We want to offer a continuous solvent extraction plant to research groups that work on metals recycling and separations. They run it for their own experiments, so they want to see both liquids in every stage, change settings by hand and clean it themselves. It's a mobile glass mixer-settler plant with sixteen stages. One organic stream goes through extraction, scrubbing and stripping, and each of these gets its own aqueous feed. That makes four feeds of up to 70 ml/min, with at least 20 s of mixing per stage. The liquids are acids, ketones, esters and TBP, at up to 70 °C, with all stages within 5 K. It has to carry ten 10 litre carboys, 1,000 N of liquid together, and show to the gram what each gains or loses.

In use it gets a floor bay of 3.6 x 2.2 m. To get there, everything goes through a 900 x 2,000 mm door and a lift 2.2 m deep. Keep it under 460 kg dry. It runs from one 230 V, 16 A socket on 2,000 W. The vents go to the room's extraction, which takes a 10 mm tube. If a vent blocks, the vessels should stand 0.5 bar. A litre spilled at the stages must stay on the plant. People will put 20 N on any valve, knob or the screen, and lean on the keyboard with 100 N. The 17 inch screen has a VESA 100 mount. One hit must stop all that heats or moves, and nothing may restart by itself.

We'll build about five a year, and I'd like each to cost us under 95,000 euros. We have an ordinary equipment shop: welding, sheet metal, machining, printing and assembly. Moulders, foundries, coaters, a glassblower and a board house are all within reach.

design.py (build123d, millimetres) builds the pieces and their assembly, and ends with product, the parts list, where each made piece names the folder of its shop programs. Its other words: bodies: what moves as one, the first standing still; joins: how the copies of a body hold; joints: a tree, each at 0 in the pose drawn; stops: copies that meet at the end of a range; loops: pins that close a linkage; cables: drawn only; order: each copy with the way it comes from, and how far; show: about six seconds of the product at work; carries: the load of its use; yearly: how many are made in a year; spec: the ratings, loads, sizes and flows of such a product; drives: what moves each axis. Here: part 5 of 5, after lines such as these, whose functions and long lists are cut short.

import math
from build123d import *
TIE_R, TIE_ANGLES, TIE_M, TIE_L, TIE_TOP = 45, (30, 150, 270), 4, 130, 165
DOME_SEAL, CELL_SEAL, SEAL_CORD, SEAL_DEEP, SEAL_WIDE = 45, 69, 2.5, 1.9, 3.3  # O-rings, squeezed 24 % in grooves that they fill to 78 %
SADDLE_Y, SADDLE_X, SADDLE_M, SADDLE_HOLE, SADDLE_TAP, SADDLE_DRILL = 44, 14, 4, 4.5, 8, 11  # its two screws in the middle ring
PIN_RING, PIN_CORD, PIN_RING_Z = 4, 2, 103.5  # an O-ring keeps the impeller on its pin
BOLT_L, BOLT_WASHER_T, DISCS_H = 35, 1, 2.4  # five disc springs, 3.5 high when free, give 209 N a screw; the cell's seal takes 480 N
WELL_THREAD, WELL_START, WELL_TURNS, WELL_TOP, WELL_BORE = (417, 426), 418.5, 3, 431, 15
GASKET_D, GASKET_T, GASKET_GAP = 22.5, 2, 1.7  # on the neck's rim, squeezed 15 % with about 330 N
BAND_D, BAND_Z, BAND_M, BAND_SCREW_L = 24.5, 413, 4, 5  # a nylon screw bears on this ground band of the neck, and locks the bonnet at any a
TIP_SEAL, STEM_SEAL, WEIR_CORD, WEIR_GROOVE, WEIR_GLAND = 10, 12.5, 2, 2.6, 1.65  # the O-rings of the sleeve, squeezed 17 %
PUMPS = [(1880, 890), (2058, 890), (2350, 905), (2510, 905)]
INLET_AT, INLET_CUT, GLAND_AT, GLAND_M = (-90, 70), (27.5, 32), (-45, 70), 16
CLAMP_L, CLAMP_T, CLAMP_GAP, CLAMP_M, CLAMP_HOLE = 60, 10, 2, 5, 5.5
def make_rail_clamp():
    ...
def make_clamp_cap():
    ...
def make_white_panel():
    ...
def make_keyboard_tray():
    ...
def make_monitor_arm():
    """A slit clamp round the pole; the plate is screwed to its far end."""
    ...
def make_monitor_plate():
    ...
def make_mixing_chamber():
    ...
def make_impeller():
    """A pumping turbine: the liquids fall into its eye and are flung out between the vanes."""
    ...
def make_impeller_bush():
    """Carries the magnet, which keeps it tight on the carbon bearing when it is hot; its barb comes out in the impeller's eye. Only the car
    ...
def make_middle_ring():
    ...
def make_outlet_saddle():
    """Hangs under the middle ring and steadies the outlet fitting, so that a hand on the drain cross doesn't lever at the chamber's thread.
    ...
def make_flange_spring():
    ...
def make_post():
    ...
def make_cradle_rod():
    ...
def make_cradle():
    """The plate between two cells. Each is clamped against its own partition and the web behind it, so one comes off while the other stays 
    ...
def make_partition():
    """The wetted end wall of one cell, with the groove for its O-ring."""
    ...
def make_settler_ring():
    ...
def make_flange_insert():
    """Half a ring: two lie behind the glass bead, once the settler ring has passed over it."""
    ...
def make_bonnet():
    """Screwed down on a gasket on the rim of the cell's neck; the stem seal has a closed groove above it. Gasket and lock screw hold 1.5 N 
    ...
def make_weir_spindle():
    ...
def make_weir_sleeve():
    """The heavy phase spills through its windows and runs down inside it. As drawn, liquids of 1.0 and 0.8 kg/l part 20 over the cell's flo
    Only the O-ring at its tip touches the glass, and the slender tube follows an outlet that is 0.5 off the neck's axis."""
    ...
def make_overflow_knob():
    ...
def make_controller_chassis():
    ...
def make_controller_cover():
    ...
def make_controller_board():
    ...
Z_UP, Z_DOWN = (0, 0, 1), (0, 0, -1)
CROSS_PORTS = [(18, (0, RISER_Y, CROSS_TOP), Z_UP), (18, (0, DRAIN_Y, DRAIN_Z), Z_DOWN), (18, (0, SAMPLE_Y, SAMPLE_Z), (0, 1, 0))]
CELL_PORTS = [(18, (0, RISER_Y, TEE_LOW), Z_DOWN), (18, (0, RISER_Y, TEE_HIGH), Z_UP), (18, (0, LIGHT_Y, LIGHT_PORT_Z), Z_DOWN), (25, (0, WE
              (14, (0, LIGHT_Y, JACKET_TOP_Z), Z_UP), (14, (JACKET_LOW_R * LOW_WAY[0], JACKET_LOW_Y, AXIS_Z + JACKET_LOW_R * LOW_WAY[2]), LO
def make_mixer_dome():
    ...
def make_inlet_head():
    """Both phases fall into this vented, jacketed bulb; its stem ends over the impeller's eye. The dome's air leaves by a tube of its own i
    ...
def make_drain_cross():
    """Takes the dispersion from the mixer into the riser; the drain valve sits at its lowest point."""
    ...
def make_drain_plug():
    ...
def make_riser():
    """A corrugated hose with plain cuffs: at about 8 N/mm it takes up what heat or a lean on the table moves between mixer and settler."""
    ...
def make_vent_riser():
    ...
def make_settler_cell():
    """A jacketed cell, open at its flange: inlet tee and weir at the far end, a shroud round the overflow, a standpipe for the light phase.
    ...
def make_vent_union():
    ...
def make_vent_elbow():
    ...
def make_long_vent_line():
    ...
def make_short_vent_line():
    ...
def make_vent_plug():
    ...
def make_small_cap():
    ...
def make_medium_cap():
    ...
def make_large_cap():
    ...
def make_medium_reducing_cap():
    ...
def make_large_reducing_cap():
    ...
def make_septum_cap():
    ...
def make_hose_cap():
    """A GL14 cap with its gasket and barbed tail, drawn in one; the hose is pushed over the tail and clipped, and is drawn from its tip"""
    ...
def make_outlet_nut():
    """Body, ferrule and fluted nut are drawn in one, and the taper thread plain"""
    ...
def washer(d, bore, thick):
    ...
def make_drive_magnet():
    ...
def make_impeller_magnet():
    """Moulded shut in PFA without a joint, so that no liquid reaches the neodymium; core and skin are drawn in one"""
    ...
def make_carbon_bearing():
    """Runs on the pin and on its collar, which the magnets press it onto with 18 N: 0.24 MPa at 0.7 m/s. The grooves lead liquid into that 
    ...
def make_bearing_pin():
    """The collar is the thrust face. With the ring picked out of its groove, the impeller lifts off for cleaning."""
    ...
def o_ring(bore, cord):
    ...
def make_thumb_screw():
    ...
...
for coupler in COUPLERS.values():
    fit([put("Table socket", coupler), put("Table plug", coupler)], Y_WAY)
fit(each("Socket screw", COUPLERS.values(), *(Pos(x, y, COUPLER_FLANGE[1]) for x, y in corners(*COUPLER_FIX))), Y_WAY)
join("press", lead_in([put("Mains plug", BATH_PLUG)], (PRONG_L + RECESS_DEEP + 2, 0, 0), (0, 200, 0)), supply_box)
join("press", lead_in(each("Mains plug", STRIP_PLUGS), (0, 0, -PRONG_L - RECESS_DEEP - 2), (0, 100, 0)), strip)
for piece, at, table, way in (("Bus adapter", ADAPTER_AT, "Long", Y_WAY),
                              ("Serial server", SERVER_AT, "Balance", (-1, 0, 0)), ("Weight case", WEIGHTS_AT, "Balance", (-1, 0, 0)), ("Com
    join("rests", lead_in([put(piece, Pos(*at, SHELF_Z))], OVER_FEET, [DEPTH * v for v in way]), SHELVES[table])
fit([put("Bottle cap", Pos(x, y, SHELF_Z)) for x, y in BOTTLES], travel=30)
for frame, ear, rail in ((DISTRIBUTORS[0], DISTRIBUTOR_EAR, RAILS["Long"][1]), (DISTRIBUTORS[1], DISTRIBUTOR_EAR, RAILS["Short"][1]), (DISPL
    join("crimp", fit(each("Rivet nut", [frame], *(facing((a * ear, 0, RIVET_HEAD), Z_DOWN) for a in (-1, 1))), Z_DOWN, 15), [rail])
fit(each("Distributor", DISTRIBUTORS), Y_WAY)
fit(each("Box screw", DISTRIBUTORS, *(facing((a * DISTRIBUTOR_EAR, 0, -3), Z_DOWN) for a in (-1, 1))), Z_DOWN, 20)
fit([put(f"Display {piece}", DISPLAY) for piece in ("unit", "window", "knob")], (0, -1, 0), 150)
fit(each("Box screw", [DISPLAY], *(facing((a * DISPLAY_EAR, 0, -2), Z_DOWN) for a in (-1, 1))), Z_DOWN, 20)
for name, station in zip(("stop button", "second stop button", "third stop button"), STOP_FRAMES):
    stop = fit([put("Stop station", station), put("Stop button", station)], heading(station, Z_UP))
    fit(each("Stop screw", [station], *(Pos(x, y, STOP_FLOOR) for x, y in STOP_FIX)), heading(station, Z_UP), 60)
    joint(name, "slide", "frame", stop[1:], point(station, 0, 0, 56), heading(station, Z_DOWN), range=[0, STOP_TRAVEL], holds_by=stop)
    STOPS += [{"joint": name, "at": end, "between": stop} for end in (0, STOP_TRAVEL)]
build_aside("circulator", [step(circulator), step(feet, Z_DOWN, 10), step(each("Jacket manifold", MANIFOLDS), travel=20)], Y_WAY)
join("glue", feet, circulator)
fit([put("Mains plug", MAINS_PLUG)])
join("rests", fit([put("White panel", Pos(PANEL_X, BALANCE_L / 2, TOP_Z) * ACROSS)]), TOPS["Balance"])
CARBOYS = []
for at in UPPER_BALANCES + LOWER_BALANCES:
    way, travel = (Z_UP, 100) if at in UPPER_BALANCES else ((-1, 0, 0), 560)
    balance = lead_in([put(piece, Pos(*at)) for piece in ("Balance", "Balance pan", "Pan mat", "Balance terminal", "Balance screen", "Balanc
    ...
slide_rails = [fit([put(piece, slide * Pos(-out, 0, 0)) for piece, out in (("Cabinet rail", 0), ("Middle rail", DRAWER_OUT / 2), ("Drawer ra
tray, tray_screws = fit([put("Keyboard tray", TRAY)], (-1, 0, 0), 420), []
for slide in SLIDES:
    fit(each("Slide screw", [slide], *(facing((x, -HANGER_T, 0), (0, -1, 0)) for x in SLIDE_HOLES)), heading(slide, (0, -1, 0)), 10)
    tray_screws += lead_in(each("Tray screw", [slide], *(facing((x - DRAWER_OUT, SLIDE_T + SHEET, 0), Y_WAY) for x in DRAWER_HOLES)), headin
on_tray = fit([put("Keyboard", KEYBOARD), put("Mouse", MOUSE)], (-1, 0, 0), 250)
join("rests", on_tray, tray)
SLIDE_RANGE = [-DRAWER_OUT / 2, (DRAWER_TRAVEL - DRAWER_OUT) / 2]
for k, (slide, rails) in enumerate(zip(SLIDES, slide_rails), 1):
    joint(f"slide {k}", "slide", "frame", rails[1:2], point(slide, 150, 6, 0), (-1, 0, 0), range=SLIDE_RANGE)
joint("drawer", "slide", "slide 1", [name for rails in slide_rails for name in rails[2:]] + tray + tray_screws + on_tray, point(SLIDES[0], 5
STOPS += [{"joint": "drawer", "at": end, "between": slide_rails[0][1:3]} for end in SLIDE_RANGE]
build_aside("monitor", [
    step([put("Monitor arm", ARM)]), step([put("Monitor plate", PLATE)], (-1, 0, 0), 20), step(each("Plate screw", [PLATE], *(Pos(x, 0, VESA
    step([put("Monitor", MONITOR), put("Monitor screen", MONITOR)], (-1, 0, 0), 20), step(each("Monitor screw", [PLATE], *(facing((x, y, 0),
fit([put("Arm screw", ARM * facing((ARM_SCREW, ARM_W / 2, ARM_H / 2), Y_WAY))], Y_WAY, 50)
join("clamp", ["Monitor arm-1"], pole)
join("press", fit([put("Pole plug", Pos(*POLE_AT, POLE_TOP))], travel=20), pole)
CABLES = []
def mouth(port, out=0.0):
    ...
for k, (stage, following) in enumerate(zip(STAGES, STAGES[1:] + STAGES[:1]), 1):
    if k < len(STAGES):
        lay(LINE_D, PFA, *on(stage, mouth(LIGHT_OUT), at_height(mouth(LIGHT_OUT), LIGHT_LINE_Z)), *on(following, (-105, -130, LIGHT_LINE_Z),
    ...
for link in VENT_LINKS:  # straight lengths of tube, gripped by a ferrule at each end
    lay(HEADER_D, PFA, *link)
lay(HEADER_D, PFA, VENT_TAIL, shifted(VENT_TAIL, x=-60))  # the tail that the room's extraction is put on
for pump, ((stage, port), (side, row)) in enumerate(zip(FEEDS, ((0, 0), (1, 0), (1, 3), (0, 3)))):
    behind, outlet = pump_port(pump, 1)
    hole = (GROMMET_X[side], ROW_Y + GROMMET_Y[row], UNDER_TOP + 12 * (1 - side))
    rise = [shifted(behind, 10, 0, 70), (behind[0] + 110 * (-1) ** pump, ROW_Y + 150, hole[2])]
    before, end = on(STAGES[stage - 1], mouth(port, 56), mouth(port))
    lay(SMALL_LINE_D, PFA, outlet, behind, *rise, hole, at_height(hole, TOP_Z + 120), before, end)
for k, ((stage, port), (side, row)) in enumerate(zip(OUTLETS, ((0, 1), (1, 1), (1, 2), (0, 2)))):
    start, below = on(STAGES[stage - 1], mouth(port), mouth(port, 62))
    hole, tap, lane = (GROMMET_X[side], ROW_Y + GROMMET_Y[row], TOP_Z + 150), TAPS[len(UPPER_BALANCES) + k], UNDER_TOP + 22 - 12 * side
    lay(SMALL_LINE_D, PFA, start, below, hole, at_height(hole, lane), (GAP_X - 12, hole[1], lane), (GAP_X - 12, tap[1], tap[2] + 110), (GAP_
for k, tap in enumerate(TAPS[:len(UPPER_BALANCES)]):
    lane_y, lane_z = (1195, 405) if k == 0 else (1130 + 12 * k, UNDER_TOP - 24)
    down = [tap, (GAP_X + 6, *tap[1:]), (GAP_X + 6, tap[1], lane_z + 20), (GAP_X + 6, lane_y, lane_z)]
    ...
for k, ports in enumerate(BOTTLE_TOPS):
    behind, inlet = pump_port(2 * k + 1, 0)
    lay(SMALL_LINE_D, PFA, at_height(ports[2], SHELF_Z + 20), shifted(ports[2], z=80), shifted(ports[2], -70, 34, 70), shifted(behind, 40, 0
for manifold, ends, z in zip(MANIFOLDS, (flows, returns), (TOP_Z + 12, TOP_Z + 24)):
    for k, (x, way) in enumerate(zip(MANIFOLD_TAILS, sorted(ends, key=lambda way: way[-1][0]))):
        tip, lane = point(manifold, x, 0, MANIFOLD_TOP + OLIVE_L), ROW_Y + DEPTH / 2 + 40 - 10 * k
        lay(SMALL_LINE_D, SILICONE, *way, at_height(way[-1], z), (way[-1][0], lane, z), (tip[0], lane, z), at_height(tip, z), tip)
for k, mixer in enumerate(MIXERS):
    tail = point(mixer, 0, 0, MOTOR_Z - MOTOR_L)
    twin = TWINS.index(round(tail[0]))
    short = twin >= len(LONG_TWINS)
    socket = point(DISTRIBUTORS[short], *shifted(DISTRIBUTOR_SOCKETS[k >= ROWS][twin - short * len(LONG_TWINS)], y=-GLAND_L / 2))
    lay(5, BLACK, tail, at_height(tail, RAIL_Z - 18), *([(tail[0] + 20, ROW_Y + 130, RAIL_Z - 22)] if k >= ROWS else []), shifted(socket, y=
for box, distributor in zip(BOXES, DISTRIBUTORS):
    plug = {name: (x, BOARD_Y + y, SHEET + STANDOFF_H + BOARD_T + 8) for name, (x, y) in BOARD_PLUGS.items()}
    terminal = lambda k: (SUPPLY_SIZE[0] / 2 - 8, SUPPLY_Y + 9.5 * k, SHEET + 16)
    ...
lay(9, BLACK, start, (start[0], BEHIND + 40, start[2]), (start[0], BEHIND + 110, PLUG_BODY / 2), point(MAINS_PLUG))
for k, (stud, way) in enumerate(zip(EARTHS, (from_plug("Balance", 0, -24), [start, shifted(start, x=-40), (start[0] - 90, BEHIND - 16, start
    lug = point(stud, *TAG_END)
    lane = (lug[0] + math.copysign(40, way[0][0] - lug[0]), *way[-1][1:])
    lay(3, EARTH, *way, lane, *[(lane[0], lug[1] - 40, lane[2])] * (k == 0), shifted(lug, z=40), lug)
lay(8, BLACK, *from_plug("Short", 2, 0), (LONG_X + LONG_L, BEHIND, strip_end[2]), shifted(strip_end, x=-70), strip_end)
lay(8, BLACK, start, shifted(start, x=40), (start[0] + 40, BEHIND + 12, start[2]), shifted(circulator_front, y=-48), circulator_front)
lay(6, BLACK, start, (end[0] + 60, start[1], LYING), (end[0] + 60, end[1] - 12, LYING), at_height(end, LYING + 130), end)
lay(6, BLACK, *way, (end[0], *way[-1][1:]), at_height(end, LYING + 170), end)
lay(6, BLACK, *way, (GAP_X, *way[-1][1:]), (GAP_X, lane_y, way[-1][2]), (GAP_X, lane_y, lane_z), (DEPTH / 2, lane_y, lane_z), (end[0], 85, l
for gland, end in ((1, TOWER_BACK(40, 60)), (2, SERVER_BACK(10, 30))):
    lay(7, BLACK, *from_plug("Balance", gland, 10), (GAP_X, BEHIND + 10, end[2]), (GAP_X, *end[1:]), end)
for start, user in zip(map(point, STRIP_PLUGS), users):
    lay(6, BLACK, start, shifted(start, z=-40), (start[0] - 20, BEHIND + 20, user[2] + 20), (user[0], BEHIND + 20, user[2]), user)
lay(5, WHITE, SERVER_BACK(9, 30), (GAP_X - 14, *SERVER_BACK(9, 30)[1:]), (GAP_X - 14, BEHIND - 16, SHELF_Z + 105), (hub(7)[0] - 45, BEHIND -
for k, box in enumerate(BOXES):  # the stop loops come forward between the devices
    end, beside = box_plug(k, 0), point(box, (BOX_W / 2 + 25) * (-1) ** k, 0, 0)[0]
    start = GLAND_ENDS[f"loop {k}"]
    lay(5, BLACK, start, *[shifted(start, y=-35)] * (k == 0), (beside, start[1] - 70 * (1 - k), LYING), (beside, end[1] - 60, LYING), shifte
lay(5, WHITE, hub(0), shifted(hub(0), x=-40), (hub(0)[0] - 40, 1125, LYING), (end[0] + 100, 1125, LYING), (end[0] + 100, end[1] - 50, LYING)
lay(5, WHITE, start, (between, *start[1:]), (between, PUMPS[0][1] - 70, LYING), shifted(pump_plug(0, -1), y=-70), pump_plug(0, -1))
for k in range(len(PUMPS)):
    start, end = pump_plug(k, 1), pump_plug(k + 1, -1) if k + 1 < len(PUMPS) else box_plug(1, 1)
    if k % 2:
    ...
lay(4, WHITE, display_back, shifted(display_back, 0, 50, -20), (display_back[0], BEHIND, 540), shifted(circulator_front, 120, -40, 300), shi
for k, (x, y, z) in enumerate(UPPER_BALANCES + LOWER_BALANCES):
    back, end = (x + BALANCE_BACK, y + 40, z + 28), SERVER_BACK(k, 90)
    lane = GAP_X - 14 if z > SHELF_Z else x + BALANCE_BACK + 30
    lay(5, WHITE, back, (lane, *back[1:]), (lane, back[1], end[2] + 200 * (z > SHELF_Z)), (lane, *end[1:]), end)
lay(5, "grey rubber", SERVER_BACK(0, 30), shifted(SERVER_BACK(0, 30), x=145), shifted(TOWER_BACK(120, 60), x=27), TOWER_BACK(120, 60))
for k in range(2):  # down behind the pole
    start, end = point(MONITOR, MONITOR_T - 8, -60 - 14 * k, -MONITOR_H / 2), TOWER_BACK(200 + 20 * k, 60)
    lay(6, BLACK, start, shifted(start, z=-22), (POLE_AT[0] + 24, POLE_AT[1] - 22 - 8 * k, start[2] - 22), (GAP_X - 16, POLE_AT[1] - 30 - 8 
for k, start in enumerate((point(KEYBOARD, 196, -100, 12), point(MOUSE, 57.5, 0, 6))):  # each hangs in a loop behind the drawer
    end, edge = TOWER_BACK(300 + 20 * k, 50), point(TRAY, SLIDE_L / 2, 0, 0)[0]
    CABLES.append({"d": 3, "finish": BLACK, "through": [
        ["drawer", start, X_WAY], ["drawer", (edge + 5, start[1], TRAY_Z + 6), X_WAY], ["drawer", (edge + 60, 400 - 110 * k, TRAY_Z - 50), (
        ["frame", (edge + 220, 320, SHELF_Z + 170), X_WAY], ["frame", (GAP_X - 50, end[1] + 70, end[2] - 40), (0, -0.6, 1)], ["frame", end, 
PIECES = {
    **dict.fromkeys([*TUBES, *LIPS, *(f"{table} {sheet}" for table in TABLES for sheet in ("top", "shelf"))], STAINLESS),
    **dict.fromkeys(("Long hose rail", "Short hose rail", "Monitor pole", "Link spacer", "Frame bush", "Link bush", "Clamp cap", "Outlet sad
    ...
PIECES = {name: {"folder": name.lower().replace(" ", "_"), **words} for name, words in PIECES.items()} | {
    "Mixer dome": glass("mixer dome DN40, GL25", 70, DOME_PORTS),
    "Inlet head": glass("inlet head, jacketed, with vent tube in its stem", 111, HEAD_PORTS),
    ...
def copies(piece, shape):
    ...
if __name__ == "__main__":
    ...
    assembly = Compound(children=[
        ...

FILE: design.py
        *copies("Drive magnet", make_drive_magnet()),  # Drive magnet
        *copies("Impeller", make_impeller()),  # Impeller
        *copies("Impeller bush", make_impeller_bush()),  # Impeller bush
        *copies("Impeller magnet", make_impeller_magnet()),  # Impeller magnet
        *copies("Carbon bearing", make_carbon_bearing()),  # Carbon bearing
        *copies("Thumb screw", make_thumb_screw()),  # Thumb screw
        *copies("Mixing chamber", make_mixing_chamber()),  # Mixing chamber
        *copies("Bearing pin", make_bearing_pin()),  # Bearing pin
        *copies("Pin ring", o_ring(PIN_RING, PIN_CORD)),  # Pin ring
        *copies("Middle ring", make_middle_ring()),  # Middle ring
        *copies("Outlet saddle", make_outlet_saddle()),  # Outlet saddle
        *copies("Saddle screw", button_screw(SADDLE_M, 16)),  # Saddle screw
        *copies("Tie rod", threaded_rod(TIE_M, TIE_L)),  # Tie rod
        *copies("Wing nut", make_wing_nut()),  # Wing nut
        *copies("Dome seal", o_ring(DOME_SEAL, SEAL_CORD)),  # Dome seal
        *copies("Mixer dome", make_mixer_dome()),  # Mixer dome
        *copies("Flange spring", make_flange_spring()),  # Flange spring
        *copies("Spring nut", make_wing_nut()),  # Spring nut
        *copies("Outlet nut", make_outlet_nut()),  # Outlet nut
        *copies("Drain cross", make_drain_cross()),  # Drain cross
        *copies("Drain plug", make_drain_plug()),  # Drain plug
        *copies("Medium cap", make_medium_cap()),  # Medium cap
        *copies("Septum cap", make_septum_cap()),  # Septum cap
        *copies("Post", make_post()),  # Post
        *copies("Post washer", washer(16, 8.4, 1.6)),  # Post washer
        *copies("Post screw", cap_screw(8, 60)),  # Post screw
        *copies("Cradle rod", make_cradle_rod()),  # Cradle rod
        *copies("Cradle stud", set_screw(6, 20)),  # Cradle stud
        *copies("Cradle", make_cradle()),  # Cradle
        *copies("Post set screw", set_screw(5, 8)),  # Post set screw
        *copies("Partition", make_partition()),  # Partition
        *copies("Cell seal", o_ring(CELL_SEAL, SEAL_CORD)),  # Cell seal
        *copies("Settler cell", make_settler_cell()),  # Settler cell
        *copies("Settler ring", make_settler_ring()),  # Settler ring
        *copies("Flange insert", make_flange_insert()),  # Flange insert
        *copies("Flange washer", washer(10, 5.3, BOLT_WASHER_T)),  # Flange washer
        *copies("Flange discs", make_flange_discs()),  # Flange discs
        *copies("Flange screw", cap_screw(5, BOLT_L)),  # Flange screw
        *copies("Medium reducing cap", make_medium_reducing_cap()),  # Medium reducing cap
        *copies("Large reducing cap", make_large_reducing_cap()),  # Large reducing cap
        *copies("Large cap", make_large_cap()),  # Large cap
        *copies("Small cap", make_small_cap()),  # Small cap
        *copies("Hose cap", make_hose_cap()),  # Hose cap
        *copies("Riser", make_riser()),  # Riser
        *copies("Vent riser", make_vent_riser()),  # Vent riser
        *copies("Weir sleeve", make_weir_sleeve()),  # Weir sleeve
        *copies("Weir spindle", make_weir_spindle()),  # Weir spindle
        *copies("Bonnet", make_bonnet()),  # Bonnet
        *copies("Overflow knob", make_overflow_knob()),  # Overflow knob
        *copies("Lock pin", make_lock_pin()),  # Lock pin
        *copies("Tip seal", o_ring(TIP_SEAL, WEIR_CORD)),  # Tip seal
        *copies("Stem seal", o_ring(STEM_SEAL, WEIR_CORD)),  # Stem seal
        *copies("Rim gasket", washer(GASKET_D, WELL_BORE, GASKET_T)),  # Rim gasket
        *copies("Bonnet screw", set_screw(BAND_M, BAND_SCREW_L)),  # Bonnet screw
        *copies("Knob screw", set_screw(3, 12)),  # Knob screw
        *copies("Inlet head", make_inlet_head()),  # Inlet head
        *copies("Long vent line", make_long_vent_line()),  # Long vent line
        *copies("Short vent line", make_short_vent_line()),  # Short vent line
        *copies("Vent plug", make_vent_plug()),  # Vent plug
        *copies("Vent union", make_vent_union()),  # Vent union
        *copies("Vent elbow", make_vent_elbow()),  # Vent elbow
        *copies("Buffer bottle", make_buffer_bottle()),  # Buffer bottle
        *copies("Controller chassis", make_controller_chassis()),  # Controller chassis
        *copies("Controller cover", make_controller_cover()),  # Controller cover
        *copies("Clinch nut", make_clinch_nut()),  # Clinch nut
        *copies("Standoff", make_standoff()),  # Standoff
        *copies("Rubber foot", make_rubber_foot()),  # Rubber foot
        *copies("Mains switch", make_mains_switch()),  # Mains switch
        *copies("Serial socket", make_serial_socket()),  # Serial socket
        *copies("Loop socket", make_serial_socket()),  # Loop socket
        *copies("Mains inlet", make_mains_inlet()),  # Mains inlet
        *copies("Cable gland", make_cable_gland()),  # Cable gland
        *copies("Cover screw", button_screw(3, 8)),  # Cover screw
        *copies("Box earth stud", make_earth_stud()),  # Box earth stud
        *copies("Power supply", make_power_supply()),  # Power supply
        *copies("Supply screw", button_screw(4, 6)),  # Supply screw
        *copies("Controller board", make_controller_board()),  # Controller board
        *copies("Board screw", button_screw(3, 6)),  # Board screw
        *copies("Gland nut", hex_nut(GLAND_M, 22, 5)),  # Gland nut
        *copies("Pump case", make_pump_case()),  # Pump case
        *copies("Pump motor", make_pump_motor()),  # Pump motor
        *copies("Pump eccentric", make_pump_eccentric()),  # Pump eccentric
        *copies("Pump rod", make_pump_rod()),  # Pump rod
        *copies("Pump plunger", make_pump_plunger()),  # Pump plunger
        *copies("Pump diaphragm", make_pump_diaphragm()),  # Pump diaphragm
        *copies("Pump head", make_pump_head()),  # Pump head
        *copies("Pump bezel", make_pump_bezel()),  # Pump bezel
        *copies("Pump rear bezel", make_pump_rear_bezel()),  # Pump rear bezel
        *copies("Pump keypad", make_pump_keypad()),  # Pump keypad
        *copies("Pump display", make_pump_display()),  # Pump display

        *copies("Pump switch", make_pump_switch()),  # Pump switch
        *copies("Pump handle", make_pump_handle()),  # Pump handle
        *copies("Valve ball", make_valve_ball()),  # Valve ball
        *copies("Supply box", make_supply_box()),  # Supply box
        *copies("Shelf screw", cap_screw(5, 12)),  # Shelf screw
        *copies("Bus adapter", make_bus_adapter()),  # Bus adapter
        *copies("Serial server", make_serial_server()),  # Serial server
        *copies("Weight case", make_weight_case()),  # Weight case
        *copies("Computer", make_computer()),  # Computer
        *copies("Bottle cap", make_bottle_cap()),  # Bottle cap
        *copies("Rivet nut", make_rivet_nut()),  # Rivet nut
        *copies("Distributor", make_distributor()),  # Distributor
        *copies("Box screw", cap_screw(4, 16)),  # Box screw
        *copies("Display unit", make_display_unit()),  # Display unit
        *copies("Display window", make_display_window()),  # Display window
        *copies("Display knob", make_display_knob()),  # Display knob
        *copies("Stop station", make_stop_station()),  # Stop station
        *copies("Stop button", make_stop_button()),  # Stop button
        *copies("Stop screw", cap_screw(4, 8)),  # Stop screw
        *copies("Socket strip", make_socket_strip()),  # Socket strip
        *copies("Rail clamp", make_rail_clamp()),  # Rail clamp
        *copies("Clamp cap", make_clamp_cap()),  # Clamp cap
        *copies("Strip washer", washer(10, 5.3, 1)),  # Strip washer
        *copies("Strip screw", hex_bolt(CLAMP_M, 45, 8, 3.5)),  # Strip screw
        *copies("Strip nut", hex_nut(5, 8, 4.7)),  # Strip nut
        *copies("Table socket", make_table_socket()),  # Table socket
        *copies("Table plug", make_table_plug()),  # Table plug
        *copies("Socket screw", cap_screw(4, 10)),  # Socket screw
        *copies("Circulator", make_circulator()),  # Circulator
        *copies("Jacket manifold", make_jacket_manifold()),  # Jacket manifold
        *copies("Mains plug", make_mains_plug()),  # Mains plug
        *copies("White panel", make_white_panel()),  # White panel
        *copies("Balance", make_balance()),  # Balance
        *copies("Balance pan", make_balance_pan()),  # Balance pan
        *copies("Pan mat", make_pan_mat()),  # Pan mat
        *copies("Balance terminal", make_balance_terminal()),  # Balance terminal
        *copies("Balance screen", make_balance_screen()),  # Balance screen
        *copies("Balance keypad", make_balance_keypad()),  # Balance keypad
        *copies("Carboy", make_carboy()),  # Carboy
        *copies("Carboy cap", make_carboy_cap()),  # Carboy cap
        *copies("Carboy handle", make_carboy_handle()),  # Carboy handle
        *copies("Carboy tap", make_carboy_tap()),  # Carboy tap
        *copies("Cabinet rail", make_cabinet_rail()),  # Cabinet rail
        *copies("Middle rail", make_middle_rail()),  # Middle rail
        *copies("Drawer rail", make_drawer_rail()),  # Drawer rail
        *copies("Rail cap", make_rail_cap()),  # Rail cap
        *copies("Keyboard tray", make_keyboard_tray()),  # Keyboard tray
        *copies("Slide screw", button_screw(4, 6)),  # Slide screw
        *copies("Tray screw", button_screw(4, 5)),  # Tray screw
        *copies("Keyboard", make_keyboard()),  # Keyboard
        *copies("Mouse", make_mouse()),  # Mouse
        *copies("Monitor arm", make_monitor_arm()),  # Monitor arm
        *copies("Monitor plate", make_monitor_plate()),  # Monitor plate
        *copies("Plate screw", countersunk_screw(5, 16)),  # Plate screw
        *copies("Monitor", make_monitor()),  # Monitor
        *copies("Monitor screen", make_monitor_screen()),  # Monitor screen
        *copies("Monitor screw", cap_screw(4, 12)),  # Monitor screw
        *copies("Arm screw", cap_screw(6, 45)),  # Arm screw
        *copies("Pole plug", make_pole_plug()),  # Pole plug
    ])


def running(mixers, pumps, overflows):
    """The turn of all mixers, pumps and overflows; each impeller keeps step with its drive magnet."""
    return {f"{axis} {k + 1}": turn for axis, units, turn in (("mixer", STAGES, mixers), ("impeller", STAGES, mixers), ("pump", PUMPS, pumps), ("overflow", STAGES, overflows)) for k in range(len(units))}


def flow(inlet, outlet):
    """A way through the first stage."""
    return {"of": "water", "bar": 0.05, "in": point(STAGES[0], *mouth(inlet, -3)), "out": point(STAGES[0], *mouth(outlet, -3)), "bore": 4}


DRAWER = ("slide 1", "slide 2", "drawer")
product = {
    "name": "Mobile glass mixer-settler plant",
    "yearly": 5,
    "pieces": PIECES,
    "bodies": BODIES,
    "joins": JOINS,
    "joints": JOINTS,
    "stops": STOPS,
    "loops": LOOPS,
    "drives": DRIVES,
    # 230 V 16 A: the supply box (main switch, 30 mA breaker) feeds the computer with its monitor, and the serial server (1.1 A together). Its contactor feeds all that heats or moves:
    #   the circulator (5.2 A) and the socket strip, with four pumps (14 W each), two controllers (2.2 A each at most, fused with 4 A) and the bus hub.
    # Stop circuit: all three buttons lie in series, on two channels, before the safety relay in the supply box. It has three potential-free contacts: one holds the contactor in,
    #   and each controller's stop loop has one to itself. Releasing a button starts nothing: the relay waits for its reset button, and the mixers and pumps for the computer's start.
    # 24 V 8.8 A in each controller: supply, 10 A fuse, relay K1 (its coil is fed through a 0.2 A fuse and the stop loop, by the upper D-sub),
    #   trunk (2 x 1.5 mm2 and 20 signal cores), distributor, and a four-core lead to each motor (0.4 A when stirring, 1 A at its peak, so they start in turn;
    #   speed from the PWM chip, Hall pulses to the processor).
    # 5 V 0.1 A on each board, from 24 V.  12 V 4.2 A: the serial server feeds the ten balances through their RS232 cables.
    # RS485 (white): serial server, hub, first controller, four pumps (each with its own stepper driver), second controller.
    # Nothing is wired fast from one table to another. One coded plug on the supply box carries the balance table's mains (computer, server), both channels of its stop button, and its earth; a second one the short table's
    #   mains (strip), both channels of its stop button, and its earth. Earth makes first and breaks last, and with either plug out the safety relay can't be reset.
    #   The circulator and the strip's seven users have mains plugs; bus, stop loops and the display's lead plug into their devices, and the hoses come off at their screw caps and unions.
    # Green and yellow wires lead from the supply box and these two plugs to a stud on each table, and from each controller's inlet to studs on its chassis and cover.
    # The display reads the circulator, and takes its 24 V from it.
    "cables": CABLES,
    "order": ORDER,
    "show": [
        {"move": dict.fromkeys(DRAWER, SLIDE_RANGE[0]), "seconds": 1},
        {"move": dict.fromkeys(DRAWER, SLIDE_RANGE[1]) | running(1080, 0, 0), "seconds": 1.5},
        {"move": running(2520, 720, WEIR_TURN), "seconds": 2, "steady": True},
        {"move": running(3960, 1440, -WEIR_TURN / 4), "seconds": 2, "steady": True},
    ],
    "carries": [{"on": [f"Carboy-{k}" for k in range(1, len(CARBOYS) + 1)], "newtons": 1000}],
    "spec": {
        "grams": 413000,
        "volts": 230, "watts": 2000, "mates": [["Monitor plate-1", "VESA 100"]],
        "hot": {"Circulator-1": 80},  # its bath; the cabinet round it stays cool
        "flows": [flow(LIGHT_IN, LIGHT_OUT), flow(HEAVY_IN, HEAVY_OUT), flow(CELL_PORTS[5], CELL_PORTS[4]),  # both phases, the jacket, the drain
                  flow(HEAVY_IN, CROSS_PORTS[1]) | {"open": {"drain 1": DRAIN_TURN}, "shut": {"drain 1": 0}}],
        "loads": [{"on": "Keyboard tray-1", "newtons": 100, "way": Z_DOWN},
                  {"on": "Drain plug-1", "newtons": 20, "way": X_WAY}, {"on": "Socket strip-1", "newtons": 70, "way": Z_DOWN},  # a hand on the valve; a plug pulled, with the others hanging
                  {"in": "Partition-1", "bar": 0.5}, {"in": "Mixing chamber-1", "bar": 0.5}],  # an estimate of the glass's rating; all stages are vented, and see 0.05
    },
}
